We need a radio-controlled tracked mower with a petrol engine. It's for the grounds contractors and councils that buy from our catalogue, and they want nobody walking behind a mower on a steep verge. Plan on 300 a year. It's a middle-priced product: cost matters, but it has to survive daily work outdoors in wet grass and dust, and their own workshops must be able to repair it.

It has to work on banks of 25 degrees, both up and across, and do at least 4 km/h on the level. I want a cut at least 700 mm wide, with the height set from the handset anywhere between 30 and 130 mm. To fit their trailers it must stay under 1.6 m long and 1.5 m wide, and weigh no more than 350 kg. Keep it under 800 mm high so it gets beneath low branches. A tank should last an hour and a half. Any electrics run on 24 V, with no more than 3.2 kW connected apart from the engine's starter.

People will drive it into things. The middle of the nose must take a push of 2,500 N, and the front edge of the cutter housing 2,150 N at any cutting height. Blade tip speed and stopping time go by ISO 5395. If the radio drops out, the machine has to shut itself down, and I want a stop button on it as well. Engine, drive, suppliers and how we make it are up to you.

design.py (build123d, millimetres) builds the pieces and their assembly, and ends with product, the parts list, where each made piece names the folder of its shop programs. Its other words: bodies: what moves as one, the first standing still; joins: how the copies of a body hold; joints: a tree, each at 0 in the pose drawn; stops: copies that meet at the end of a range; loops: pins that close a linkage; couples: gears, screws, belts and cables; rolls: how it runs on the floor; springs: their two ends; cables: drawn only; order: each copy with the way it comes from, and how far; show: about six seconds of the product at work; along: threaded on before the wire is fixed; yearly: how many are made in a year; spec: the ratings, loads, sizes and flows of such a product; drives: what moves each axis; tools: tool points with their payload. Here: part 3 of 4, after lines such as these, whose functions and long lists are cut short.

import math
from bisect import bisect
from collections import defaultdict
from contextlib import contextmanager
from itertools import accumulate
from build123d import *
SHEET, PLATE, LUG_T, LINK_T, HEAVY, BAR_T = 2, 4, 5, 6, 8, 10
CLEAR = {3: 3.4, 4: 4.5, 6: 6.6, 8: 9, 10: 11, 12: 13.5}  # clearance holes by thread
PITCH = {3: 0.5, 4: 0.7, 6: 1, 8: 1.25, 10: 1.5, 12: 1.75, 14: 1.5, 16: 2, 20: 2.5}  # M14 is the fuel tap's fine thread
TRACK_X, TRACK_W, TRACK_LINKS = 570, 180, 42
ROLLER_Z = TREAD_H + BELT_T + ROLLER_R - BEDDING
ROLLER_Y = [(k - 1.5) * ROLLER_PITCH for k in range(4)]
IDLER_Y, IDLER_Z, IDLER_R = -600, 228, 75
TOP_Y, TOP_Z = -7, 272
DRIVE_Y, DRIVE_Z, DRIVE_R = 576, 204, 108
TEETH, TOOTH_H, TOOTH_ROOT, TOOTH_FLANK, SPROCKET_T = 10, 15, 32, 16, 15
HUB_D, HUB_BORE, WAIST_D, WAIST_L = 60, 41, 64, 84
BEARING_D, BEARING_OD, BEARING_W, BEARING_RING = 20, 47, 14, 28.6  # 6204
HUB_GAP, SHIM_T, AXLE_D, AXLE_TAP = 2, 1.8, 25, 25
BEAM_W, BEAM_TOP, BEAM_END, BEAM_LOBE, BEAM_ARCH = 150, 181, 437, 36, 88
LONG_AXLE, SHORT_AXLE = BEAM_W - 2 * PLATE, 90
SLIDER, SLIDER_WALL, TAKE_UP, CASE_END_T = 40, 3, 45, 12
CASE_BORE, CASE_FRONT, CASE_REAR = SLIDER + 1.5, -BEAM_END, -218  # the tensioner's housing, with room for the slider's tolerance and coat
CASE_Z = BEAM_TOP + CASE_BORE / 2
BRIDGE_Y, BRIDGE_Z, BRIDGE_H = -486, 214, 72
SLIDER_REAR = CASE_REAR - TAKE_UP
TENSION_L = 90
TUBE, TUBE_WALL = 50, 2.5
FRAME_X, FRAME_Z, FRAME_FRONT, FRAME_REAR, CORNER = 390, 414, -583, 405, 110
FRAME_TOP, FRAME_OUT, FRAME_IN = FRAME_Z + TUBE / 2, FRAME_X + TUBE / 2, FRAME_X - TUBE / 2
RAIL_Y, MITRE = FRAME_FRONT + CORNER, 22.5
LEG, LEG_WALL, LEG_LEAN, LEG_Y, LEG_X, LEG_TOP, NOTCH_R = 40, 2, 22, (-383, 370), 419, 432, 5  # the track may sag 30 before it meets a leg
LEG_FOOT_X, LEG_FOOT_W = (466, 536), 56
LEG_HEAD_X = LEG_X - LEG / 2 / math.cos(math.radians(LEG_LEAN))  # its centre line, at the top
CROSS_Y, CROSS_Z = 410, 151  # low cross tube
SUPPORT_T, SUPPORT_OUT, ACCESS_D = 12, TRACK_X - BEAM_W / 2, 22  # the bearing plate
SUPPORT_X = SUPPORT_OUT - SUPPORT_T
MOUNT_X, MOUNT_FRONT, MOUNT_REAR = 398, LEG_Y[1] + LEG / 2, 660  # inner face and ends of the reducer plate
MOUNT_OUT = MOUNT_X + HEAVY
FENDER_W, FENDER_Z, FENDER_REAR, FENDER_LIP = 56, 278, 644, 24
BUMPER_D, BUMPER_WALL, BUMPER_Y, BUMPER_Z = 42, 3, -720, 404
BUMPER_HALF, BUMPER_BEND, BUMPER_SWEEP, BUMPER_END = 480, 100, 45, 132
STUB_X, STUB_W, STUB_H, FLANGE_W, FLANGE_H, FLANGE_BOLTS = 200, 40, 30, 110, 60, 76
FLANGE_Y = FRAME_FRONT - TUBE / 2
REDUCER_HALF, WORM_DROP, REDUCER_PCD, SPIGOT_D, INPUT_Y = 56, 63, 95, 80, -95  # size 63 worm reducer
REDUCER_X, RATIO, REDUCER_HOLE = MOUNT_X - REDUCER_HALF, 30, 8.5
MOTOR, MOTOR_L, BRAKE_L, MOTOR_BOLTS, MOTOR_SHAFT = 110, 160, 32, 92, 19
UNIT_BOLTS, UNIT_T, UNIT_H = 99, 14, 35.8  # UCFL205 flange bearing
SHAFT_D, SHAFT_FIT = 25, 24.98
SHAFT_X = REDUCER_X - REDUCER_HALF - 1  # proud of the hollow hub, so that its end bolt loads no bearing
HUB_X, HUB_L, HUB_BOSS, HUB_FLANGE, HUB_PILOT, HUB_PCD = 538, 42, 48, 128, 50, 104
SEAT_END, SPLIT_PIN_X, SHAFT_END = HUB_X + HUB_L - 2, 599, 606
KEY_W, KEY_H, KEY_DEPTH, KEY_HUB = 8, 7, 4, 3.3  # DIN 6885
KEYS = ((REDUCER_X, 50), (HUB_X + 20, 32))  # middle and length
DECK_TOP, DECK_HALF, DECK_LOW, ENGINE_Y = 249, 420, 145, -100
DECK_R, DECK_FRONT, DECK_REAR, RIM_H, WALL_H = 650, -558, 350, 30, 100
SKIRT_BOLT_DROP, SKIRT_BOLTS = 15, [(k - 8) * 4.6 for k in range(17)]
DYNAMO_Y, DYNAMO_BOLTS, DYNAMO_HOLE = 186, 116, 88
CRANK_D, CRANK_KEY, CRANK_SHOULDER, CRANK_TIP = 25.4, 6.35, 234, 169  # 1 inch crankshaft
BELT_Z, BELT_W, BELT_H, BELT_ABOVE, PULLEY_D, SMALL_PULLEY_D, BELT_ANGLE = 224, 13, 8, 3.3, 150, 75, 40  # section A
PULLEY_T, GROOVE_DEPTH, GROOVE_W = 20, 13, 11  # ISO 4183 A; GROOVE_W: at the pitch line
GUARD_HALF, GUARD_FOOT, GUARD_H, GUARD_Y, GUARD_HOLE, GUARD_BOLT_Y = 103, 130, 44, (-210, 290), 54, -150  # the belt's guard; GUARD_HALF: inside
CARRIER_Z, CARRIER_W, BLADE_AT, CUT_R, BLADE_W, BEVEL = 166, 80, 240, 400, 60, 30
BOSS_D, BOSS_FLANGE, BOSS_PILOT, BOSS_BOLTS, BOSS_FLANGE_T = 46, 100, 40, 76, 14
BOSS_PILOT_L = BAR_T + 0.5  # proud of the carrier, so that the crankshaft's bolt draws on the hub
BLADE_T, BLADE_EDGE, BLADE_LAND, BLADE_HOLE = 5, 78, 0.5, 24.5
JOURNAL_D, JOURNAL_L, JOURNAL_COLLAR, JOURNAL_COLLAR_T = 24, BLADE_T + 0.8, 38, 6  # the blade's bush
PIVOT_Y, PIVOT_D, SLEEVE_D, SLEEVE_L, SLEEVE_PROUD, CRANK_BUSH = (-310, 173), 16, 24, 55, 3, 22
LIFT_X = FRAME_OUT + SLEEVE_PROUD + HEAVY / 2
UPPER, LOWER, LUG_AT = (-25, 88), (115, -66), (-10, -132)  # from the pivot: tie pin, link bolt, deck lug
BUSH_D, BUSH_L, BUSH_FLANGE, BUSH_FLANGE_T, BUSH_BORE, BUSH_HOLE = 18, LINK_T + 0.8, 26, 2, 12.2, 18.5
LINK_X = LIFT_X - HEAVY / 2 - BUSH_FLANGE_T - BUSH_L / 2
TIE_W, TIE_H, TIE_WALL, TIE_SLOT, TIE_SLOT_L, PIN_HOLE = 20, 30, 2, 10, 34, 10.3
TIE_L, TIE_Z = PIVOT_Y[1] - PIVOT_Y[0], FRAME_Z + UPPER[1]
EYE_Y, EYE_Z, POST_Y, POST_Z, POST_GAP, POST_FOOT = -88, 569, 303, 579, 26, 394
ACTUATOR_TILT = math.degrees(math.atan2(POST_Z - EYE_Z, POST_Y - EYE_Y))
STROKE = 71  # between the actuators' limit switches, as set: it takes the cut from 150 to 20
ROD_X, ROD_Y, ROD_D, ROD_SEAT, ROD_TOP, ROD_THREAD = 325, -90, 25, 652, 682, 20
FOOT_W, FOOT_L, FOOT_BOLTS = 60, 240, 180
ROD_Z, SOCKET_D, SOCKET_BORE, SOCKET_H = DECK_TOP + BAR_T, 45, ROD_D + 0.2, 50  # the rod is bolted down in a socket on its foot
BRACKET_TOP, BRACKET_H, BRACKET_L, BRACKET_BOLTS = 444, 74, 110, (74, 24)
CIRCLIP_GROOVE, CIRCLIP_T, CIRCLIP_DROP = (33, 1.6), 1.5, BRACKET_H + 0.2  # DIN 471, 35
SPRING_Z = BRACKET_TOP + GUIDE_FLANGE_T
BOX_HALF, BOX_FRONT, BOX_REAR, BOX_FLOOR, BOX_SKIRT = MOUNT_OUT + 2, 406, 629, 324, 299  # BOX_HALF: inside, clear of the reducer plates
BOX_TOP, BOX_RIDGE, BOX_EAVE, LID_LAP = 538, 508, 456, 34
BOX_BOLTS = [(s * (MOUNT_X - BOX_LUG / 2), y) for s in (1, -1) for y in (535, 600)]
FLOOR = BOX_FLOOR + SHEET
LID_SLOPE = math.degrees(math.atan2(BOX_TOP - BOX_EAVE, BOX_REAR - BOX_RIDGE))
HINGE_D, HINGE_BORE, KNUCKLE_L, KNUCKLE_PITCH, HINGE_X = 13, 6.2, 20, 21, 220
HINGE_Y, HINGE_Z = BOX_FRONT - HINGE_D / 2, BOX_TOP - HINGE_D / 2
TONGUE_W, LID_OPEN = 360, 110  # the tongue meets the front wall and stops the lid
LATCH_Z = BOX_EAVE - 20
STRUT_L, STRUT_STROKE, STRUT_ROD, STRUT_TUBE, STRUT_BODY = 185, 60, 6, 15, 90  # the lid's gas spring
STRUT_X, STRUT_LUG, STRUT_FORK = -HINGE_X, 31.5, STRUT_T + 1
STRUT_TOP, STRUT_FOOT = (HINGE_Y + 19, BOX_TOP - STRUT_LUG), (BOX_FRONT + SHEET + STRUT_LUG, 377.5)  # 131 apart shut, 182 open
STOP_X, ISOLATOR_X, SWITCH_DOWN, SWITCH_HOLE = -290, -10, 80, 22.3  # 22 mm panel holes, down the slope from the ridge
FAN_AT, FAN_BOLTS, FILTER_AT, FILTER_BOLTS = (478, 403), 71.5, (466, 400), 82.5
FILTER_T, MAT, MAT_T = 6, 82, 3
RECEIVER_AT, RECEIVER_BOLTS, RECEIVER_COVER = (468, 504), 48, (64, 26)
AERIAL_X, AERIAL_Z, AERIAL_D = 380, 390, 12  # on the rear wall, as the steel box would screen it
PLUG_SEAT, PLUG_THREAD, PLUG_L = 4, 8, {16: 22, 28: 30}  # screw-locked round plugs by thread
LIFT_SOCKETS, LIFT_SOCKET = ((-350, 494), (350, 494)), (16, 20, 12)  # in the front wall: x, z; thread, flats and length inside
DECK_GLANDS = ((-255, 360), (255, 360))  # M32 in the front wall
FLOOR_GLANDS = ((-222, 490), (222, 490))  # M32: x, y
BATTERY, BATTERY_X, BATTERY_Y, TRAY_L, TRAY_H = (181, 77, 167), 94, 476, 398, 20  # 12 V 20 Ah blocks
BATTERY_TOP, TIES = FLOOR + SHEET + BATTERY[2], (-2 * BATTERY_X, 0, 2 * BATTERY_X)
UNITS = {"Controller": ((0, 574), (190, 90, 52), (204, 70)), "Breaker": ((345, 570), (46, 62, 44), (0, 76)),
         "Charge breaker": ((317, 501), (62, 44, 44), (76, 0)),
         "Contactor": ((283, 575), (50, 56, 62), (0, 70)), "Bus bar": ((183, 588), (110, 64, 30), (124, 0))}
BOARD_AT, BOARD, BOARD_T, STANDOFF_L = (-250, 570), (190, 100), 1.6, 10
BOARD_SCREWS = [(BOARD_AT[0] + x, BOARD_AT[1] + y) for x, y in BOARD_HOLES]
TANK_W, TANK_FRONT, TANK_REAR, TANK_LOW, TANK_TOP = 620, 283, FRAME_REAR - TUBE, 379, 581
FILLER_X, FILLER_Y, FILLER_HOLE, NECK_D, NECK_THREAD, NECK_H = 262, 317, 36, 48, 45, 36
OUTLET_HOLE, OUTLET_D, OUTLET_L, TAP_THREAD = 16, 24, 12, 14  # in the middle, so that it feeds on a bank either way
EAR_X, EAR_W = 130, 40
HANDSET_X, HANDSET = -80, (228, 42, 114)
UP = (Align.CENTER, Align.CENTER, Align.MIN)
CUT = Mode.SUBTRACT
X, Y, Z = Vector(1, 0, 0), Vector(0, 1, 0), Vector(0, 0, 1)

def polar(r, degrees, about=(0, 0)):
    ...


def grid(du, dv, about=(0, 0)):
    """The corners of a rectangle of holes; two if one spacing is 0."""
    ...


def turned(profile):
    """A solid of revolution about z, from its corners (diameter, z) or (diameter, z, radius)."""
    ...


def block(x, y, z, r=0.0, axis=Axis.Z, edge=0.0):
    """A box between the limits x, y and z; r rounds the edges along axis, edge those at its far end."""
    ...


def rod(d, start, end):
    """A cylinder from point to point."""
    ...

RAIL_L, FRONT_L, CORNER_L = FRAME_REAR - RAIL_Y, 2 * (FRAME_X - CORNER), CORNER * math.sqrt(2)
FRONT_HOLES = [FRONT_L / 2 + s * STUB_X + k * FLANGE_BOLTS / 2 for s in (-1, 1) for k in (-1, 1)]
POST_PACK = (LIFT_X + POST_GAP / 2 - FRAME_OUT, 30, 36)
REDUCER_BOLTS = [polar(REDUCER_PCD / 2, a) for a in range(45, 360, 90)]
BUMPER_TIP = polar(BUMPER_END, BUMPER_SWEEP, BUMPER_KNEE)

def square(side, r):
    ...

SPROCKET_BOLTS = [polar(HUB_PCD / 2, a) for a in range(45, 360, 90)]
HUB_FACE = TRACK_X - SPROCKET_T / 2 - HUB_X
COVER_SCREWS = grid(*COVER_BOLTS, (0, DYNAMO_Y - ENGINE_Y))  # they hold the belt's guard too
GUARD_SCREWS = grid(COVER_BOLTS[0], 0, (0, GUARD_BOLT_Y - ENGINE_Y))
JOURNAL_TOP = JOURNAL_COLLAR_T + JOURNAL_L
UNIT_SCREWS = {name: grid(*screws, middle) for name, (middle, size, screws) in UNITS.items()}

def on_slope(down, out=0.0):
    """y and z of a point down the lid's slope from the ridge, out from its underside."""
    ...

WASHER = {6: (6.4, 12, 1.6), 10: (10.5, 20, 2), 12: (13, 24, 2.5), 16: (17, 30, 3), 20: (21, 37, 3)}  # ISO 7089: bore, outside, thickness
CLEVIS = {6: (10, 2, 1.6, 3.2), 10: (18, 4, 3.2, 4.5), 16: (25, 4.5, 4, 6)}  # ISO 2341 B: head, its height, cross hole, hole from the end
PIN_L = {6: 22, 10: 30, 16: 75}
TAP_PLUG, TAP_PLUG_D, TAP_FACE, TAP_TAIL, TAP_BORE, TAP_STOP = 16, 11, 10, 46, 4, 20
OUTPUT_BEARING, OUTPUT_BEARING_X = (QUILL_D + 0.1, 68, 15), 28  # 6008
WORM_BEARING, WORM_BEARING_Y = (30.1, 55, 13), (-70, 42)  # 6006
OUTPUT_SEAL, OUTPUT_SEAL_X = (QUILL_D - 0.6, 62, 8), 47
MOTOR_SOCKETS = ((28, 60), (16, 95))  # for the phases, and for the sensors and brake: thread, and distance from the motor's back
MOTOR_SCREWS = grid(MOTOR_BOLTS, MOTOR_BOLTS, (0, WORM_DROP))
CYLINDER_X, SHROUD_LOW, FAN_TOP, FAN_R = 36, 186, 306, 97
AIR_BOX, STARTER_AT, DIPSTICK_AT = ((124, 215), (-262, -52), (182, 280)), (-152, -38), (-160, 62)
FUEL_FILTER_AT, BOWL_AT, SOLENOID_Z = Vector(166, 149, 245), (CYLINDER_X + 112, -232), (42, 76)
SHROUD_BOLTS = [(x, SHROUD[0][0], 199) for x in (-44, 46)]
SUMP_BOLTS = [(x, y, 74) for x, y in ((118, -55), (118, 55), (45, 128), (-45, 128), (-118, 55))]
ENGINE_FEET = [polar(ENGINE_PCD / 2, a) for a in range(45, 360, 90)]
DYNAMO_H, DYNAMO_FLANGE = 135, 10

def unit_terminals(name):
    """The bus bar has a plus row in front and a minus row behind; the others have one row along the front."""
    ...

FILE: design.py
def make_receiver():
    with BuildPart() as receiver:
        add([block((-30, 30), (-14, 14), (0, 3), 4), block((-17, 17), (-16, 16), (0, 16), 2), rod(6, (0, -14, 9), (0, -24, 9))])  # the last is the aerial's socket
        add([rod(CLEAR[4], (*p, 0), (*p, 3)) for p in grid(RECEIVER_BOLTS, 0)], mode=CUT)
    return receiver.part


def make_aerial():
    return turned([(0, -10), (AERIAL_D, -10), (AERIAL_D, 0), (46, 0), (44, 15, 6), (0, 15)])


def make_fan_frame():
    with BuildPart() as frame:
        add([block((-40, 40), (-40, 40), (z, z + 4), 4) for z in (0, 21)] + [rod(79.6, (0, 0, 0), (0, 0, 25))])
        add([rod(7.5, (*p, 0), (*p, 25)) for p in grid(FAN_BOLTS, FAN_BOLTS)])
        add([rod(76.4, (0, 0, 0), (0, 0, 25))] + [rod(4.3, (*p, 0), (*p, 25)) for p in grid(FAN_BOLTS, FAN_BOLTS)], mode=CUT)
        add([rod(35, (0, 0, 0), (0, 0, 3)), block((-39, 39), (-2, 2), (0, 3)), block((-2, 2), (-39, 39), (0, 3)), rod(4, (0, 0, 3), (0, 0, 18))])
        add(rod(8, (0, 0, 14), (0, 0, 18)))
    return frame.part


def make_fan_rotor():
    with BuildPart() as rotor:
        add(turned([(4.1, 3.4), (35, 3.4), (35, 24.5, 1.5), (0, 24.5), (0, 18.2), (8.4, 18.2), (8.4, 13.8), (4.1, 13.8)]))
        with Locations((0, 0, 14)):
            with PolarLocations(25, 7):
                Box(20, 24, 1.2, rotation=(45, 0, 0))
    return rotor.part


def make_filter_mat():
    with BuildPart() as mat:
        with BuildSketch():
            RectangleRounded(MAT, MAT, 14)
        extrude(amount=MAT_T)
    return mat.part


def make_air_filter():
    """The fan blows outward, so the box draws its air through the mat behind this grid."""
    with BuildPart() as guard:
        extrude(Face(square(94, 5).outer_wire(), [place * Wire.make_rect(6, 6) for place in GridLocations(8, 8, 9, 9).locations]), FILTER_T, Z)
        add(make_filter_mat(), mode=CUT)
        add([rod(CLEAR[4], (*p, 0), (*p, FILTER_T)) for p in grid(FILTER_BOLTS, FILTER_BOLTS)], mode=CUT)
    return guard.part


def make_switch_body():
    """22 mm panel switch with its collar."""
    return turned([(0, -13), (22, -13), (22, 0), (29.5, 0), (29.5, 11, 1.2), (0, 11)])


CONTACT_BLOCK = ((-15, 15), (-14, 14), (-45, -13))


def make_contact_block():
    """Clips on behind the panel; its terminals face along x."""
    return block(*CONTACT_BLOCK, 2)


def make_switch_nut():
    return turned([(22, -SHEET - 6), (29, -SHEET - 6), (29, -SHEET), (22, -SHEET)])


def make_stop_head():
    return turned([(0, 11), (18, 11), (18, 20), (40, 20, 1.5), (40, 36, 9), (0, 36)])


def make_isolator_key():
    return rod(16, (0, 0, 11), (0, 0, 15)) + block((-18, 18), (-3.5, 3.5), (15, 28), 5, Axis.Y)


def make_fuel_cap():
    """Origin on the neck's rim."""
    with BuildPart() as cap:
        add(turned([(NECK_THREAD, -12), (66, -12), (66, 3, 4), (0, 6), (0, 0), (NECK_THREAD, 0)]))
        with Locations((0, 0, -12)):
            with PolarLocations(35, 16):
                Cylinder(3.5, 12, align=UP, mode=CUT)
    return cap.part


# The handset lies about the middle of its face, which looks along its own z
STICKS, SCREEN, GUARD_X = ((-75, -2), (75, -2)), (74, 46), 104


def handset_shell(z0, z1):
    w, h = HANDSET[0] / 2, HANDSET[2] / 2
    return block((-w, w), (-h, h), (z0, z1), 22, edge=6)


def make_handset_front():
    with BuildPart() as front:
        add(handset_shell(-HANDSET[1] / 2, 0))
        add([rod(54, (*p, -8), (*p, 0)) for p in STICKS] + [block((-SCREEN[0] / 2, SCREEN[0] / 2), (-SCREEN[1] / 2, SCREEN[1] / 2), (-3, 0), 3)], mode=CUT)
    return front.part


def make_handset_back():
    return handset_shell(0, HANDSET[1] / 2)


def make_handset_stick():
    return turned([(0, -8), (54, -8), (54, 1), (46, 1), (36, -4), (5, -1), (5, 14), (9, 14), (9, 28, 2), (0, 28)])


def make_handset_screen():
    w, h = SCREEN[0] / 2, SCREEN[1] / 2
    return block((-w, w), (-h, h), (-3, 1), 3) - block((5 - w, w - 5), (5 - h, h - 5), (0, 1))


def make_handset_toggle():
    return turned([(0, 0), (11, 0), (11, 3), (6, 3), (6, 8), (3, 8), (4.5, 20, 1.5), (0, 20)])


def make_handset_button(d, h):
    return turned([(0, 0), (d, 0), (d, h, 1), (0, h)])


def make_handset_guard():
    with BuildPart() as guard:
        with BuildLine(Plane.YZ) as path:
            FilletPolyline((-38, 0), (-38, 54), (38, 54), (38, 0), radius=14)
        with BuildSketch():
            with Locations((0, -38)):
                Circle(4)
        sweep(path=path.wire())
    return guard.part


# ======================================================================== Where each copy goes, what holds it, and in which order
PLACES, BODIES, JOINS, ORDER = defaultdict(list), defaultdict(list, frame=[]), [], []
JOINTS, COUPLES, LOOPS, STOPS, SPRINGS, DRIVES = [], [], [], [], [], []
SIDES = ((1, "left"), (-1, "right"))
benches = [ORDER]


def at(point, z=Z, x=None):
    """A place at point, with the piece's z along z."""
    z = Vector(z).normalized()
    return Plane(origin=point, z_dir=z, x_dir=(X if abs(z.X) < 0.5 else Y) if x is None else x).location


def put(piece, place, body="frame", **joins):
    """Places a copy and gives its name; weld=, press= and so on name the copies that it is joined to."""
    PLACES[piece].append(place if isinstance(place, Location) else Location(tuple(place)))
    name = f"{piece}-{len(PLACES[piece])}"
    BODIES[body].append(name)
    JOINS.extend([name, other, how] for how, others in joins.items() for other in ([others] if isinstance(others, str) else others))
    return name


def step(copies, way=None, travel=60, then=None, **more):
    """Copies come from way; then is a second move, from further out."""
    copies = [copies] if isinstance(copies, str) else list(copies)
    if way is not None:
        way = Vector(way).normalized()
        more.update({"from": list(way), "travel": travel} if then is None else {"path": [list(way * travel), list(then)]})
    benches[-1].append({"put": copies, **more})
    return copies[0] if len(copies) == 1 else copies


@contextmanager
def group(name, way=None, travel=60, then=None):
    """What is put inside is built aside, and then comes in as one."""
    benches.append([])
    yield
    steps = benches.pop()
    benches[-1].append({"group": name, "steps": steps})
    step("@" + name, way, travel, then)


def fasten(piece, points, way, body="frame", travel=None, then=None):
    """Screws, nuts or washers that bear at points and come from way."""
    length = int(piece.rpartition("x")[2]) if "x" in piece.rpartition(" ")[2] else 20
    return step([put(piece, at(p, way), body) for p in points], way, travel or length + 4, then)


def bolt(screw, nut, points, way, grip, body="frame", then=None):
    """Bolts from way through grip of metal, with their nuts."""
    fasten(screw, points, way, body)
    fasten(nut, [Vector(p) - Vector(way) * grip for p in points], -Vector(way), body, int(screw.rpartition("x")[2]) - grip + 2, then)


def hinge(name, on, point, axis=X, **more):
    JOINTS.append({"name": name, "type": "hinge", "on": on, "moves": name, "at": list(point), "axis": list(axis), **more})


def slide(name, on, point, axis, span, **more):
    JOINTS.append({"name": name, "type": "slide", "on": on, "moves": name, "at": list(point), "axis": list(axis), "range": list(span), **more})


# Flange nuts are serrated; bolts and screws in tapped holes go in with medium threadlocker.
def build_frame():
    """One MIG weldment: the upper frame on its legs, both track beams and the drive plates."""
    rear = step(put("Rear member", at((-FRAME_IN, FRAME_REAR - TUBE / 2, FRAME_Z), X, Z)))
    rails, corners, legs = {}, [], {}
    for s, _ in SIDES:
        rails[s] = step(put("Rail", at((s * FRAME_X, RAIL_Y, FRAME_Z), Y, s * X), weld=rear), s * X)
        corners.append(step(put("Frame corner", at((s * FRAME_X, RAIL_Y, FRAME_Z), (-s, -1, 0), (s, -1, 0)), weld=rails[s]), (s, -1, 0)))
    front = step(put("Front member", at((-FRONT_L / 2, FRAME_FRONT, FRAME_Z), X, -Y), weld=corners), -Y)
    step([put("Large crush sleeve", at((z - FRONT_L / 2, FLANGE_Y, FRAME_Z), Y), weld=front) for z in FRONT_HOLES], -Y)
    step([put("Small crush sleeve", (s * EAR_X, FRAME_REAR - TUBE / 2, FRAME_TOP - TUBE), weld=rear) for s, _ in SIDES], Z)
    lean = polar(1, LEG_LEAN)
    for s, _ in SIDES:
        step([put("Pivot sleeve", at((s * (FRAME_OUT + SLEEVE_PROUD - SLEEVE_L), y, FRAME_Z), s * X), weld=rails[s]) for y in PIVOT_Y], s * X)
        step([put("Small crush sleeve", at((s * FRAME_IN, *p), s * X), weld=rails[s]) for p in grid(*BRACKET_BOLTS, (ROD_Y, FRAME_Z))], s * X)
        legs[s] = step([put("Leg", at((s * LEG_HEAD_X, y, LEG_TOP), (s * lean[1], 0, -lean[0]), (s * lean[0], 0, lean[1])), weld=rails[s]) for y in LEG_Y], s * X)
        step(put("Inner post", (s * (LIFT_X - POST_GAP / 2 - LUG_T / 2), POST_Y, POST_Z), weld=rails[s]), Z)
        packer = step(put("Post packer", (s * (FRAME_OUT + POST_PACK[0] / 2), POST_Y, FRAME_Z - POST_PACK[2] / 2 + 2), weld=rails[s]), s * X)
        step(put("Outer post", (s * (LIFT_X + POST_GAP / 2 + LUG_T / 2), POST_Y, POST_Z), weld=packer), s * X)
    supports = []
    for s, side in SIDES:
        x = s * TRACK_X
        with group(f"{side} beam", -Z):
            beam = step(put("Track beam", (x, 0, ROLLER_Z)))
            step([put("Leg foot", at((s * LEG_FOOT_X[0], y, BEAM_TOP), Z, s * X), weld=[beam, leg]) for y, leg in zip(LEG_Y, legs[s])], Z)
            step([put("Top roller lug", (x + k * (SHORT_AXLE + LUG_T) / 2, TOP_Y, TOP_Z), weld=beam) for k in (-1, 1)], Z)
            case = step(put("Tensioner case", Location((x, (CASE_FRONT + CASE_REAR) / 2, CASE_Z), (0, 0, 90)), weld=beam), Z)
            step(put("Tensioner end", Location((x, CASE_REAR + CASE_END_T / 2, CASE_Z), (0, 0, 90)), weld=[case, beam]), Y)
            supports.append(step(put("Bearing plate", (s * (SUPPORT_X + SUPPORT_T / 2), DRIVE_Y, DRIVE_Z), weld=beam), -s * X))
    cross = step(put("Cross tube", at((-SUPPORT_X, CROSS_Y, CROSS_Z), X), weld=supports), -Z, 100)
    for s, _ in SIDES:
        mount = step(put("Reducer plate", (s * (MOUNT_X + HEAVY / 2), DRIVE_Y, DRIVE_Z), weld=cross), Y, 300)
        step(put("Fender", (s * (MOUNT_OUT + FENDER_W / 2), MOUNT_FRONT, FENDER_Z), weld=[mount, legs[s][1]]), Y, 300)
        step([put("Box lug", (x, y, BOX_FLOOR - HEAVY), weld=mount) for x, y in BOX_BOLTS if s * x > 0], Z)

def build_bumper():
    with group("bumper", -Y):
        bumper = step(put("Bumper", (0, BUMPER_Y, BUMPER_Z)))
        sweep_x, sweep_y = polar(1, BUMPER_SWEEP)
        flanges = []
        for s, _ in SIDES:
            way = (s * sweep_x, sweep_y, 0)
            step(put("Bumper cap", at((s * BUMPER_TIP[0], BUMPER_Y + BUMPER_TIP[1], BUMPER_Z), way, Z), weld=bumper), way)
            stub = step(put("Bumper stub", at((s * STUB_X, FLANGE_Y - HEAVY, BUMPER_Z), -Y, Z), weld=bumper), Y)
            flanges.append(step(put("Bumper flange", Location((s * STUB_X, FLANGE_Y - HEAVY / 2, FRAME_Z), (0, 0, 90)), weld=stub), Y))
        step(put("Front plate", (0, BUMPER_Y, BUMPER_Z), weld=[bumper, *flanges]), Z)
    bolt("Flange bolt M10x70", "Flange nut M10", [(z - FRONT_L / 2, FLANGE_Y + TUBE, FRAME_Z) for z in FRONT_HOLES], Y, TUBE + HEAVY)


def build_wheel(name, on, middle, way, road=False, idler=False):
    """A wheel on its bearings and axle; gives the dish that the track runs on."""
    middle, half = Vector(middle), (LONG_AXLE if road else SHORT_AXLE) / 2
    with group(name, way, 200):
        hub = step(put("Roller hub" if road else "Wheel hub", at(middle, X), name))
        dishes = [step(put("Idler dish" if idler else "Roller dish", at(middle + X * (k * WAIST_L / 2 * road), k * X), name, weld=hub), k * X, 80) for k in (1, -1)]
        step(put("Roller axle" if road else "Wheel axle", at(middle, X), on), X, 150)
        for k in (1, -1):
            seat = at(middle + X * (k * (half - HUB_GAP - BEARING_W)), k * X)
            step([put("Bearing outer", seat, name, press=hub), put("Bearing inner", seat, on)], k * X, 20)
            step(put("Axle shim", at(middle + X * (k * (half - SHIM_T)), k * X), on), k * X, 10)
    for k in (1, -1):
        face = middle + X * (k * (half + (PLATE if road else LUG_T)))
        if idler:
            fasten("Large washer", [face], k * X, on, travel=6)
        fasten("Flange bolt M12x25", [face + X * (3 * k * idler)], k * X, on)
    hinge(name, on, middle)
    return dishes[1]


def motor_socket(s, from_back):
    """The seat of a plug, on the motor's inner side."""
    return Vector(s * (REDUCER_X - MOTOR / 2 - PLUG_SEAT), DRIVE_Y + INPUT_Y - MOTOR_L + from_back, DRIVE_Z + WORM_DROP)


def build_running_gear(s, side):
    x, fork, screw, track = s * TRACK_X, f"{side} take-up", f"{side} tension screw", f"{side} track"
    wheels = {f"{side} roller {k + 1}": dict(on="frame", middle=(x, y, ROLLER_Z), way=-Z, road=True) for k, y in enumerate(ROLLER_Y)}
    wheels[f"{side} top roller"] = dict(on="frame", middle=(x, TOP_Y, TOP_Z), way=Z)
    with group(f"{side} fork", -Y, 260):
        slider = step(put("Slider", at((x, BRIDGE_Y, CASE_Z), Y), fork))
        end = step(put("Slider end", Location((x, SLIDER_REAR - HEAVY / 2, CASE_Z), (0, 0, 90)), fork, weld=slider), Y)
        bridge = step(put("Fork bridge", Location((x, BRIDGE_Y - HEAVY / 2, BRIDGE_Z), (0, 0, 90)), fork, weld=slider), -Y)
        for k in (-1, 1):
            step(put("Fork cheek", (x + k * (SHORT_AXLE + LUG_T) / 2, IDLER_Y, IDLER_Z), fork, weld=bridge), k * X)
    wheels[f"{side} idler"] = dict(on=fork, middle=(x, IDLER_Y, IDLER_Z), way=-Y, idler=True)
    with group(screw, Y, 60):
        step(put("Tension screw", at((x, SLIDER_REAR + TENSION_L, CASE_Z), Y), screw))
        step(put("Nut M12", at((x, CASE_REAR + CASE_END_T, CASE_Z), Y), screw), -Y, 70)
    turns = 360 * math.ceil((TAKE_UP + CASE_END_T) / PITCH[12])
    JOINTS.append({"name": screw, "type": "screw", "on": "frame", "moves": screw, "at": [x, CASE_REAR, CASE_Z], "axis": list(Y), "pitch": PITCH[12],
                   "range": [0, turns], "comes_out": True})
    slide(fork, "frame", (x, CASE_FRONT, CASE_Z), Y, (0, TAKE_UP), after={screw: turns})  # pressed on the screw by the track, it follows each turn

    # Drive: geared motor, shaft with its bearing unit, hub and sprocket
    on_axis = lambda out: Vector(s * out, DRIVE_Y, DRIVE_Z)
    rotor, unit, middle = f"{side} motor", at(on_axis(SUPPORT_OUT), s * X), on_axis(REDUCER_X)
    with group(f"{side} geared motor", -s * X, 130):
        worm, wheel = put("Worm", middle, rotor), put("Worm wheel", middle, track)
        step([put("Reducer case", middle), worm, wheel,
              *[put("Reducer output bearing", at(middle + X * (k * OUTPUT_BEARING_X), k * X)) for k in (-1, 1)],
              *[put("Reducer seal", at(middle + X * (k * OUTPUT_SEAL_X), k * X)) for k in (-1, 1)],
              *[put("Reducer worm bearing", at(middle + Vector(0, y, WORM_DROP), Y)) for y in WORM_BEARING_Y]])
        turn = Location(middle + Z * WORM_DROP, (0, 90 - 90 * s, 0)) * Pos(0, 0, -WORM_DROP)
        motor = step([put("Motor stator", turn), put("Motor rotor", middle, rotor)], -Y, 50)
        fasten("Socket screw M8x25", [middle + Vector(u, INPUT_Y - 12, w) for u, w in MOTOR_SCREWS], -Y)
        for (d, y), name in zip(MOTOR_SOCKETS, ("Phase plug", "Sensor plug")):
            step(put(name, at(motor_socket(s, y), -s * X)), -s * X, 12)
    fasten("Flange bolt M8x20", [on_axis(MOUNT_OUT) + Vector(0, *p) for p in REDUCER_BOLTS], s * X)
    with group(f"{side} shaft", s * X, 230):
        step(put("Drive shaft", at(on_axis(SHAFT_X), s * X, Z), track))
        inner = put("Flange bearing ring", unit, track)  # its two grub screws, which hold the shaft endwise, are left out
        step([put("Flange bearing", unit), inner], -s * X, 260)
        for key_x, length in KEYS:
            step(put(f"Key 8x7x{length}", on_axis(key_x) + Z * (SHAFT_D / 2 - KEY_DEPTH), track), Z, 8)
    fasten("Flange bolt M12x25", [on_axis(SUPPORT_OUT + UNIT_T) + Y * y for y, _ in grid(UNIT_BOLTS, 0)], s * X)
    fasten("End washer", [on_axis(SHAFT_X)], -s * X, track, travel=10)
    fasten("Flange bolt M12x30", [on_axis(SHAFT_X - HEAVY)], -s * X, track)
    with group(f"{side} sprocket", s * X, 80):
        step(put("Sprocket hub", at(on_axis(HUB_X), s * X, Z), track))
        sprocket = step(put("Sprocket", at(on_axis(TRACK_X), s * X, Y), track), s * X, 30)
        bolt("Flange bolt M10x40", "Flange nut M10", [on_axis(HUB_X + HUB_FACE - BAR_T) + Vector(0, *p) for p in SPROCKET_BOLTS],
             -s * X, BAR_T + SPROCKET_T, track)
    fasten("Flange nut M16", [on_axis(HUB_X + HUB_L)], s * X, track, travel=30)
    step(put("Split pin 16", at(on_axis(SPLIT_PIN_X), s * X, Z), track), in_place="opened")
    hinge(track, "frame", on_axis(TRACK_X))
    hinge(rotor, "frame", middle + Z * WORM_DROP, Y)
    COUPLES.append({"follows": rotor, "drive": track, "ratio": RATIO, "between": [worm, wheel], "unit": True})
    # 4.8 N m through 30 : 1 at 77 %; a bank of 30 degrees asks 107 N m. On the level, 2800 rpm are 4 km/h
    DRIVES.append({"joint": track, "by": motor, "rated": 110, "peak": 160, "speed": 560, "brake": True})
    dishes, belt = {name: build_wheel(name, **wheel) for name, wheel in wheels.items()}, put("Track", (x, 0, 0))
    STOPS.extend([{"joint": fork, "at": 0, "between": [dishes[f"{side} idler"], belt]}, {"joint": fork, "at": TAKE_UP, "between": [end, f"Tensioner end-{(3 - s) // 2}"]}])
    COUPLES.extend({"follows": name, "drive": track, "between": [dish_copy, sprocket], "belt": belt} for name, dish_copy in dishes.items())
    return belt


def build_deck():
    """Deck, engine, alternator and cutter are built on the bench, and lifted into the frame."""
    crank, dynamo, under = Vector(0, ENGINE_Y, DECK_TOP), Vector(0, DYNAMO_Y, DECK_TOP), DECK_TOP - PLATE
    front = Vector(0, DECK_FRONT + DECK_R, under)
    deck = step(put("Deck", crank, "deck"))
    step(put("Front rim", front, "deck", weld=deck), -Z)
    step(put("Rear wall", Location((0, DECK_REAR - DECK_R, under), (0, 0, 180)), "deck", weld=deck), -Z)
    lug_x = LINK_X - BUSH_L / 2 - BUSH_FLANGE_T - LINK_T / 2
    step([put("Deck lug", (s * lug_x, y + LUG_AT[0], FRAME_Z + LUG_AT[1]), "deck", weld=deck) for s, _ in SIDES for y in PIVOT_Y], Z)
    step([put("Clinch nut M6", crank + Vector(*p), "deck", press=deck) for p in GUARD_SCREWS], Z, 10)
    step(put("Skirt", front, "deck"), -Y)
    step(put("Skirt strip", front, "deck"), -Y)
    for a in SKIRT_BOLTS:
        out = Vector(*polar(1, a - 90))
        bolt("Flange bolt M6x20", "Lock nut M6", [front + out * (DECK_R + PLATE + SHEET) - Z * SKIRT_BOLT_DROP], out, 2 * PLATE + SHEET, "deck")
    for s, side in SIDES:
        with group(f"{side} rod foot", Z):
            foot = step(put("Rod foot", (s * ROD_X, ROD_Y, DECK_TOP), "deck"))
            step(put("Rod socket", (s * ROD_X, ROD_Y, ROD_Z), "deck", weld=foot), Z)
        bolt("Flange bolt M10x30", "Flange nut M10", [(*p, ROD_Z) for p in grid(0, FOOT_BOLTS, (s * ROD_X, ROD_Y))], Z, BAR_T + PLATE, "deck")
        step(put("Spring rod", (s * ROD_X, ROD_Y, ROD_Z), "deck"), Z)
        fasten("Flange bolt M12x35", [(s * ROD_X, ROD_Y, under)], -Z, "deck")
    engine = [put("Engine block", crank, "deck"), put("Crankshaft", crank, "cutter")]
    step([*engine, *[put(piece, crank, "deck") for piece in ("Shroud", "Fan ring", "Fan guard", "Air cleaner", "Carburettor", "Muffler", "Muffler cage",
                                                            "Starter", "Starter nose", "Filler tube", "Control plate", "Fuel pump", "Engine socket")],
          *[put("Engine bolt", at(crank + Vector(p), way), "deck") for points, way in ((SHROUD_BOLTS, -Y), (SUMP_BOLTS, Z)) for p in points],
          put("Fuel solenoid", crank + Vector(*BOWL_AT), "deck"), put("Starter boot", at(crank + Vector(STARTER_AT[0] - 40, STARTER_AT[1], 50), -X), "deck"),
          put("Valve cover", at(crank + Vector(CYLINDER_X, -287, 131), -Y), "deck"), put("Dipstick cap", crank + Vector(*DIPSTICK_AT, 262), "deck"),
          put("Oil filter", at(crank + Vector(114, 0, 69), X), "deck"), put("Fuel filter", at(crank + FUEL_FILTER_AT, Y), "deck")], Z, 120)
    fasten("Flange bolt M10x25", [crank + Vector(*p, -PLATE) for p in ENGINE_FEET], -Z, "deck")
    alternator = step([put("Alternator", Location(dynamo, (0, 0, 180)), "deck"), put("Alternator rotor", dynamo, "alternator")], Z)  # plug forward, away from the tank
    bolt("Flange bolt M8x25", "Flange nut M8", [dynamo + Vector(*p, -PLATE) for p in grid(DYNAMO_BOLTS, DYNAMO_BOLTS)], -Z, PLATE + DYNAMO_FLANGE, "deck")
    on_crank = lambda z: Vector(0, ENGINE_Y, z)
    step(put("Crankshaft key", at(on_crank((CRANK_TIP + CRANK_SHOULDER) / 2) + X * (CRANK_D - CRANK_KEY) / 2, X, Z), "cutter"), X, 8)
    pulley = step(put("Engine pulley", on_crank(CRANK_SHOULDER - PULLEY_T), "cutter"), -Z, 80)
    belt = step(put("Belt", on_crank(BELT_Z), "deck"), in_place="wound")  # endless: rolled over the rims with the alternator slid forward
    with group("belt guard", -Z, 80):
        guard = step(put("Belt guard", on_crank(under), "deck"))
        for y, k in zip(GUARD_Y, (-1, 1)):
            step(put("Guard end", Location((0, y + k * SHEET / 2, under), (0, 0, 90)), "deck", weld=guard), k * Y)
    fasten("Flange bolt M6x12", [on_crank(under - SHEET) + Vector(*p) for p in GUARD_SCREWS], -Z, "deck")
    step(put("Alternator cover", dynamo, "deck"), Z, 170)
    bolt("Flange bolt M6x16", "Flange nut M6", [crank + Vector(*p, SHEET) for p in COVER_SCREWS], Z, 2 * SHEET + PLATE, "deck")
    hub_end = CARRIER_Z + BAR_T - BOSS_PILOT_L
    step(put("Cutter hub", on_crank(hub_end), "cutter"), -Z)
    with group("cutter", -Z):
        step(put("Blade carrier", on_crank(CARRIER_Z), "cutter"))
        for k, name in ((1, "rear blade"), (-1, "front blade")):
            pivot = on_crank(CARRIER_Z) + Y * (k * BLADE_AT)
            with group(name, -Z, 14):
                step(put("Blade bush", pivot - Z * JOURNAL_TOP, "cutter"))
                step(put("Blade", Location(pivot - Z * ((JOURNAL_L + BLADE_T) / 2), (0, 0, 90 - 90 * k)), name), Z, 30)
            fasten("Countersunk screw M12x40", [pivot - Z * JOURNAL_TOP], -Z, "cutter")
            fasten("Washer M12", [pivot + Z * BAR_T], Z, "cutter")
            fasten("Lock nut M12", [pivot + Z * (BAR_T + WASHER[12][2])], Z, "cutter")
            hinge(name, "cutter", pivot, Z, holds_by="load")  # flung straight out with 6.4 kN
    fasten("Flange bolt M10x25", [on_crank(CARRIER_Z) + Vector(*p) for p in grid(0, BOSS_BOLTS)], -Z, "cutter")
    fasten("End washer", [on_crank(hub_end)], -Z, "cutter")
    fasten("Crankshaft bolt", [on_crank(hub_end - HEAVY)], -Z, "cutter", travel=50)
    hinge("cutter", "deck", crank, Z)
    hinge("alternator", "deck", dynamo, Z)
    COUPLES.append({"follows": "alternator", "drive": "cutter", "between": [alternator[1], pulley], "belt": belt})
    DRIVES.append({"joint": "cutter", "by": engine, "rated": 28, "peak": 31, "speed": 13200})  # governed to 2200 rpm: 92 m/s at the tips


def pin(d, head, way, grip, body):
    """A clevis pin from way, with its washer and split pin behind grip of metal."""
    length = PIN_L[d]
    step(put(f"Clevis pin {d}", at(head, way, Y), body), way, length + 4)
    fasten(f"Washer M{d}", [head - way * grip], -way, body, travel=14)
    step(put(f"Split pin {d}", at(head - way * (length - CLEVIS[d][3]), way, Y), body), in_place="opened")


def actuator_place(s):
    """One unit for both sides, turned over on the right."""
    return Location((s * LIFT_X, POST_Y, POST_Z), (ACTUATOR_TILT, 0, 0)) * Rot(0, 90 - 90 * s, 0)


def build_lift(s, side):
    out, tie, actuator, lift = s * X, f"{side} tie bar", f"{side} actuator", f"{side} lift"
    rod_at = lambda z: Vector(s * ROD_X, ROD_Y, z)
    with group(f"{side} guide", Z, 320):
        step(put("Guide bracket", at(rod_at(BRACKET_TOP), Z, out)))
        bush = step(put("Guide bush", at(rod_at(SPRING_Z), -Z)), Z, 90)
        step(put("Circlip", at(rod_at(BRACKET_TOP - CIRCLIP_DROP), -Z), snap=bush), -Z, 12)
    for dy, _ in grid(BRACKET_BOLTS[0], 0):
        bolt("Button screw M8x65", "Flange nut M8", [(s * FRAME_OUT, *p) for p in grid(0, BRACKET_BOLTS[1], (ROD_Y + dy, FRAME_Z))], out, TUBE + PLATE, then=Y * 2 * dy)
    spring = step(put("Lift spring", rod_at(SPRING_Z)), Z, 240)
    fasten("Washer M20", [rod_at(ROD_SEAT)], Z, "deck", travel=34)
    fasten("Lock nut M20", [rod_at(ROD_SEAT + WASHER[ROD_THREAD][2])], Z, "deck", travel=34)
    SPRINGS.append({"copy": spring, "from": ["frame", list(rod_at(SPRING_Z))], "to": ["deck", list(rod_at(ROD_SEAT))]})
    for y, end in zip(PIVOT_Y, ("front", "rear")):
        crank, link, pivot = f"{side} {end} crank", f"{side} {end} link", Vector(s * LIFT_X, y, FRAME_Z)
        knee, lug = (Vector(s * LINK_X, y + v, FRAME_Z + w) for v, w in (LOWER, LUG_AT))
        with group(crank, out):
            plate_copy = step(put("Crank", pivot, crank))
            step(put("Crank bush", at(pivot - out * (HEAVY / 2), out), crank, press=plate_copy), out, 12)
            step(put("Pivot bush", at(knee + out * (BUSH_L / 2 + BUSH_FLANGE_T), -out), crank), -out, 10)
            step(put("Deck link", Location(knee, (math.degrees(math.atan2(LUG_AT[1] - LOWER[1], LUG_AT[0] - LOWER[0])), 0, 0)), link), -out, 10)
            bolt("Flange bolt M12x30", "Flange nut M12", [knee + out * (BUSH_L / 2 + BUSH_FLANGE_T + HEAVY)], out, HEAVY + BUSH_FLANGE_T + BUSH_L, crank)
            step(put("Pivot bush", at(lug - out * (BUSH_L / 2 + BUSH_FLANGE_T), out), "deck"), -out, 10)
        pin(PIVOT_D, pivot + out * (HEAVY / 2 + 0.2), out, HEAVY + SLEEVE_L + 0.2, "frame")
        bolt("Flange bolt M12x30", "Flange nut M12", [lug + out * (BUSH_L / 2)], out, BUSH_L + BUSH_FLANGE_T + LINK_T, "deck", then=Y * math.copysign(90, y))
        hinge(crank, "frame", pivot)
        hinge(link, crank, knee)
        LOOPS.append({"between": [link, "deck"], "at": list(lug), "axis": list(X)})
    pins = [Vector(s * LIFT_X, y + UPPER[0], TIE_Z) for y in PIVOT_Y]
    with group(tie, Z):
        bar = step(put("Tie bar", at(pins[0], Y, Z), tie))
        for k in (-1, 1):
            step(put("Tie lug", (s * LIFT_X + k * (TIE_W + LUG_T) / 2, EYE_Y, EYE_Z), tie, weld=bar), k * X)
    for p in pins:
        pin(10, p + out * (TIE_W / 2), out, TIE_W, tie)
    post, eye = Vector(s * LIFT_X, POST_Y, POST_Z), Vector(s * LIFT_X, EYE_Y, EYE_Z)
    place = actuator_place(s)
    unit = [put("Actuator head", place, actuator), put("Actuator rod", place, lift)]
    step([*unit, put("Actuator tube", place, actuator), put("Actuator wiper", place, actuator), put("Actuator plug", place, lift)], Z, 90)
    bolt("Pivot bolt M10x50", "Lock nut M10", [post + out * (POST_GAP / 2 + LUG_T)], out, POST_GAP + 2 * LUG_T, then=Z * 120)
    bolt("Pivot bolt M10x45", "Lock nut M10", [eye + out * (TIE_W / 2 + LUG_T)], out, TIE_W + 2 * LUG_T, tie, then=Z * 120)
    hinge(tie, f"{side} rear crank", pins[1])
    hinge(actuator, "frame", post)
    slide(lift, actuator, post, (eye - post).normalized(), (-STROKE, 0))
    LOOPS.extend([{"between": [tie, f"{side} front crank"], "at": list(pins[0]), "axis": list(X)}, {"between": [lift, tie], "at": list(eye), "axis": list(X)}])
    # Each pushes 1550 N at the top of the lift, with the greased guides' friction. It has no brake: its lead screw locks itself
    DRIVES.append({"joint": lift, "by": unit, "rated": 2500, "peak": 3000, "speed": 8, "brake": True})


def knuckle(s, k):
    return at((s * (HINGE_X + k * KNUCKLE_PITCH - KNUCKLE_L / 2), HINGE_Y, HINGE_Z), s * X)


def strut_fork(eye):
    return [(STRUT_X + k * (STRUT_FORK + PLATE) / 2, *eye) for k in (-1, 1)]


def build_box():
    origin = Vector(0, BOX_FRONT, BOX_FLOOR)
    with group("box", Z, 6, then=Y * 280):
        body = step(put("Box body", origin))
        for s, side in SIDES:
            step(put(f"Box {side} side", origin + X * (s * (BOX_HALF + SHEET / 2)), weld=body), s * X)
        step(put("Battery tray", (0, BATTERY_Y, FLOOR), weld=body), Z, 220)
        step([put("Hinge knuckle", knuckle(s, k), weld=body) for s, _ in SIDES for k in (-1, 1)], -Y, 20)
        step([put("Strut lug", Location(p, (-90, 0, 180)), weld=body) for p in strut_fork(STRUT_FOOT)], Y, 40, Z * 180)
        fit_electrics(body)
    fasten("Flange bolt M8x12", [(*p, FLOOR) for p in BOX_BOLTS], Z, travel=BOX_TOP - BOX_FLOOR)
    step([put("Lift plug", at((x, BOX_FRONT - PLUG_SEAT, z), -Y)) for x, z in LIFT_SOCKETS], -Y, 12, Z * 140)
    return body


def fit_electrics(body):
    up = Z * (BOX_TOP - BOX_FLOOR + 10)
    # Clinch nuts and standoffs are pressed until the sheet flows into their undercuts, which aren't drawn
    step(put("Clinch nut M6", at((0, BOX_REAR - SHEET, LATCH_Z), -Y), press=body), -Y, 10, up)
    step([put("Clinch nut M4", at((*p, BOX_FLOOR), -Z), press=body) for screws in UNIT_SCREWS.values() for p in screws], -Z, 10)
    step([put("Standoff", (*p, BOX_FLOOR), press=body) for p in BOARD_SCREWS], -Z, 14)
    on_front = lambda points: [(x, BOX_FRONT, z) for x, z in points]
    for piece, nut, points, way in (("Lift socket", "Lift socket nut", on_front(LIFT_SOCKETS), -Y), ("Gland M32", "Gland nut M32", on_front(DECK_GLANDS), -Y),
                                    ("Gland M32", "Gland nut M32", [(*p, FLOOR) for p in FLOOR_GLANDS], Z)):
        fasten(piece, points, way, travel=up.Z)
        fasten(nut, [Vector(p) - way * SHEET for p in points], -way, travel=70, then=up if way == -Y else None)
    fasten("Aerial", [(AERIAL_X, BOX_REAR, AERIAL_Z)], Y)
    fasten("Aerial nut", [(AERIAL_X, BOX_REAR - SHEET, AERIAL_Z)], -Y, travel=50, then=up)
    fan = at((-BOX_HALF, *FAN_AT), X)
    step([put("Fan frame", fan), put("Fan rotor", fan, "fan")], X, 10, up)
    bolt("Button screw M4x35", "Lock nut M4", [(-BOX_HALF - SHEET, *p) for p in grid(FAN_BOLTS, FAN_BOLTS, FAN_AT)], -X, SHEET + 25, then=up)
    hinge("fan", "frame", (-BOX_HALF, *FAN_AT))
    step([put(piece, at((BOX_HALF + SHEET, *FILTER_AT), X)) for piece in ("Air filter", "Filter mat")], X, 20)
    bolt("Button screw M4x16", "Lock nut M4", [(BOX_HALF + SHEET + FILTER_T, *p) for p in grid(FILTER_BOLTS, FILTER_BOLTS, FILTER_AT)], X, SHEET + FILTER_T, then=up)
    step(put("Receiver", at((BOX_HALF, *RECEIVER_AT), -X, -Y)), -X, 10, up)
    step(put("Receiver cover", (BOX_HALF + 1.5 * SHEET, *RECEIVER_AT)), X, 20)
    bolt("Button screw M4x16", "Lock nut M4", [(BOX_HALF + 2 * SHEET, *p) for p in grid(RECEIVER_BOLTS, 0, RECEIVER_AT)], X, 2 * SHEET + 3, then=up)
    for name, (middle, _, _) in UNITS.items():
        step(put(name, (*middle, FLOOR)), Z, up.Z)
        fasten("Pan screw M4x10", [(*p, FLOOR + 4) for p in UNIT_SCREWS[name]], Z, travel=up.Z)
    step(put("Relay board", (*BOARD_AT, BOX_FLOOR + STANDOFF_L)), Z, up.Z)
    fasten("Pan screw M3x6", [(*p, BOX_FLOOR + STANDOFF_L + BOARD_T) for p in BOARD_SCREWS], Z, travel=up.Z)
    step([put("Battery", (s * BATTERY_X, BATTERY_Y, FLOOR + SHEET)) for s, _ in SIDES], Z, up.Z)
    step(put("Battery bar", (0, BATTERY_Y, BATTERY_TOP)), Z)
    ties = [(x, BATTERY_Y) for x in TIES]
    fasten("Rod M6x200", [(*p, BOX_FLOOR + 188) for p in ties], Z)
    fasten("Flange nut M6", [(*p, BOX_FLOOR) for p in ties], -Z)
    fasten("Flange nut M6", [(*p, BATTERY_TOP + LINK_T) for p in ties], Z, travel=50)


def on_lid(x):
    return at((x, *on_slope(SWITCH_DOWN, SHEET)), (0, *polar(1, 90 - LID_SLOPE)))


def build_lid(body):
    line, normal = Vector(0, HINGE_Y, HINGE_Z), Vector(0, *polar(1, 90 - LID_SLOPE))
    with group("lid", Z, 120):
        lid = step(put("Lid", line, "lid"))
        step([put("Hinge knuckle", knuckle(s, 0), "lid", weld=lid) for s, _ in SIDES], -Z, 20)
        step([put("Strut lug", Location(p, (180, 0, 0)), "lid", weld=lid) for p in strut_fork(STRUT_TOP)], -Z, 20)
        step(put("Lid seal", line, "lid", glue=lid), -Z, 20)
        top, foot = Vector(STRUT_X, *STRUT_TOP), Vector(STRUT_X, *STRUT_FOOT)
        down = (foot - top).normalized()
        strut = step([put("Strut tube", at(top, X, down), "strut"), put("Strut rod", at(foot - down * STRUT_L, X, down), "strut rod")], -Z, 20)
        pin(6, top + X * (STRUT_FORK / 2 + PLATE), X, STRUT_FORK + 2 * PLATE, "lid")
        for x, name, head in ((STOP_X, "Stop", "Stop head"), (ISOLATOR_X, "Isolator", "Isolator key")):
            step([put(f"{name} body", on_lid(x), "lid"), put(head, on_lid(x), "lid")], normal)
            step(put(f"{name} nut", on_lid(x), "lid"), -normal, 30)
            step(put(f"{name} contacts", on_lid(x), "lid"), -normal, 30)
    for s, _ in SIDES:
        bolt("Socket screw M6x70", "Lock nut M6", [line + X * (s * (HINGE_X + KNUCKLE_PITCH + KNUCKLE_L / 2))], s * X, 2 * KNUCKLE_PITCH + KNUCKLE_L, then=-Z * 17 - Y * 12)
    pin(6, foot - X * (STRUT_FORK / 2 + PLATE), -X, STRUT_FORK + 2 * PLATE, "frame")
    step(put("Lid screw", at((0, BOX_REAR + 0.5 + SHEET, LATCH_Z), Y), "lid screw"), Y, 16)
    JOINTS.append({"name": "lid screw", "type": "screw", "on": "frame", "moves": "lid screw", "at": [0, BOX_REAR, LATCH_Z], "axis": list(Y), "pitch": PITCH[6],
                   "range": [0, 360 * 12], "comes_out": True})
    hinge("lid", "frame", line, range=[0, LID_OPEN], after={"lid screw": 360 * 12}, holds_by=strut)  # 3 N m hold it open; shut, its weight wins with 5 N m
    hinge("strut", "lid", top)
    slide("strut rod", "strut", top, down, (0, 51), after={"lid screw": 360 * 12})
    LOOPS.append({"between": ["strut rod", "frame"], "at": list(foot), "axis": list(X)})
    STOPS.extend([{"joint": "lid", "at": 0, "between": [lid, "Box left side-1"]}, {"joint": "lid", "at": LID_OPEN, "between": [lid, body]}])


TAP_AT = Vector(0, FILLER_Y, TANK_LOW - OUTLET_L)


def build_tank():
    with group("tank", Z, 220):
        front = step(put("Tank front", (0, TANK_FRONT, TANK_LOW)))
        back = step(put("Tank back", Location((0, TANK_REAR - SHEET / 2, TANK_LOW), (0, 0, 90)), weld=front), Y)
        for s, _ in SIDES:
            step(put("Tank end", (s * (TANK_W + SHEET) / 2, TANK_FRONT, TANK_LOW), weld=[front, back]), s * X)
        step([put("Tank ear", (s * EAR_X, TANK_REAR + TUBE / 2, FRAME_TOP), weld=back) for s, _ in SIDES], Y)
        step(put("Filler neck", (FILLER_X, FILLER_Y, TANK_TOP), weld=front), Z)
        step(put("Fuel outlet", at((0, FILLER_Y, TANK_LOW), -Z), weld=front), -Z)
        tap = step([put("Fuel tap", at(TAP_AT, -Z)), put("Tap lever", at(TAP_AT, -Z), "fuel tap")], -Z, 14)
    hinge("fuel tap", "frame", TAP_AT - Z * TAP_PLUG, -Y, range=[0, 90], holds_by=tap)
    STOPS.extend({"joint": "fuel tap", "at": angle, "between": tap} for angle in (0, 90))
    bolt("Flange bolt M8x65", "Flange nut M8", [(s * EAR_X, TANK_REAR + TUBE / 2, FRAME_TOP + PLATE) for s, _ in SIDES], Z, PLATE + TUBE)
    step(put("Fuel cap", (FILLER_X, FILLER_Y, TANK_TOP + NECK_H)), Z, 20)


def stand_handset():
    middle = Vector(HANDSET_X, TANK_FRONT + 1, TANK_TOP + HANDSET[2] / 2)
    on_face = lambda piece, u=0, v=0: put(piece, at(middle, -Y) * Pos(u, v, 0), "handset")
    step([on_face("Handset front"), put("Handset back", at(middle + Y * (HANDSET[1] / 2), Y), "handset"), on_face("Handset screen"), on_face("Handset dial", 0, 40),
          *[on_face("Handset stick", *p) for p in STICKS], *[on_face("Handset guard", s * GUARD_X) for s in (-1, 1)],
          *[on_face("Handset toggle", s * u, 41) for s in (-1, 1) for u in (42, 58, 74)], *[on_face("Handset button", u, -38) for u in range(-35, 36, 14)]], Z)
    slide("handset", "frame", middle, Z, (0, 150), loose=True)


build_frame()
build_bumper()
tracks = [build_running_gear(s, side) for s, side in SIDES]
build_tank()
with group("deck", -Z, 460):
    build_deck()
JOINTS.insert(0, {"name": "deck", "type": "slide", "on": "frame", "moves": "deck", "at": [0, ROD_Y, FRAME_Z], "axis": list(Z), "range": [-132, 0]})
for s, side in SIDES:
    build_lift(s, side)
build_lid(build_box())
step([put("Hose clip", at(TAP_AT - Z * (TAP_TAIL - 12))), put("Hose clip", at(Vector(0, ENGINE_Y + 52, DECK_TOP) + FUEL_FILTER_AT, Y), "deck")],
     in_place="threaded")  # they come on with the fuel hose
step(tracks, in_place="wound")  # endless: levered over the idlers while these are drawn back
stand_handset()


# ======================================================================== Cables and the fuel hose
CABLES, HEAVY_WIRE, PHASE_WIRE, RED, DARK = [], 8, 13, "red rubber", "black rubber"
# The middles of the relay board's sockets
SOCKETS = {"supply": (-72, 34), "left lift": (-36, 34), "right lift": (2, 34), "engine": (45, 34), "contactor": (62, 34), "stop": (76, 34),
           "fan": (-72, -38), "receiver": (60, -38)}


def cable(d, finish, *corners):
    """A run through corners, bent at 3.6 diameters; a body's name puts the corners after it on that body."""
    body, points = "frame", []
    for corner in corners:
        if isinstance(corner, str):
            body = corner
        else:
            points.append((body, Vector(corner)))
    ways = [(b - a).normalized() for (_, a), (_, b) in zip(points, points[1:])]
    through = [(*points[0], ways[0])]
    for (body, p), a, b in zip(points[1:], ways, ways[1:]):
        back = 3.6 * d * math.tan(math.radians(a.get_angle(b)) / 2)
        through += [(body, p - a * back, a), (body, p + b * back, b)]
    through.append((*points[-1], ways[-1]))
    CABLES.append({"d": d, "finish": finish, "through": [[body, [round(v, 1) for v in p], [round(v, 3) for v in way]] for body, p, way in through]})


def stud(name, k, rise):
    """A unit's terminal, and the corner above it; without a number, the plug in the middle of its top."""
    (x, y), (_, _, h), _ = UNITS[name]
    u, v, w = (0, 0, 0) if k is None else (*unit_terminals(name)[k], 5)
    return [(x + u, y + v, FLOOR + h + w), (x + u, y + v, rise)]


def lug(name, k, way):
    """The side of a terminal, for a cable that leaves it along way."""
    return Vector(stud(name, k, 0)[0]) + way * 4.5 - Z


def socket(name, rise):
    x, y = (a + b for a, b in zip(BOARD_AT, SOCKETS[name]))
    return [(x, y, BOX_FLOOR + STANDOFF_L + BOARD_T), (x, y, rise)]


def pole(s, k, x):
    """The outer (k = 1) or inner terminal of a battery, and the corner at x in line with it."""
    y, z = BATTERY_Y - BATTERY[1] / 2 + 11, BATTERY_TOP + 4.5
    return [(s * (BATTERY_X + k * 77), y, z), (x, y, z)]


def from_lid(switch_x, s, dy, x, low):
    """From a switch's contacts along the lid, and in a loop by the hinge down to the box."""
    start = (on_lid(switch_x) * Pos(s * CONTACT_BLOCK[0][1], dy, -30)).position
    return ["lid", start, (x, start.Y, start.Z), (x, 490, 522), (x, 422, 522), "frame", (x, 422, low)]


def from_motor(s, k, rise):
    """From a motor's phase (k = 0) or sensor plug, up through the floor."""
    (x, y), (d, from_back) = FLOOR_GLANDS[s > 0], MOTOR_SOCKETS[k]
    start = motor_socket(s, from_back) - X * (s * PLUG_L[d])
    x += s * (-3.5, 6.5)[k]
    return [start, (x - s * (30, 0)[k], start.Y, start.Z), (x, y, start.Z), (x, y, rise)]


def from_lift_socket(s, y):
    x, z = LIFT_SOCKETS[s > 0]
    return [(x, BOX_FRONT + LIFT_SOCKET[2], z), (x, y, z)]


def to_deck(s, dx, dz, inner, outer):
    """Through the front wall, between two values of y. Beyond it the cable hangs in a bight for the deck's travel."""
    x, z = DECK_GLANDS[s > 0]
    return [(x + dx, inner, z + dz), (x + dx, outer, z + dz), "deck"]
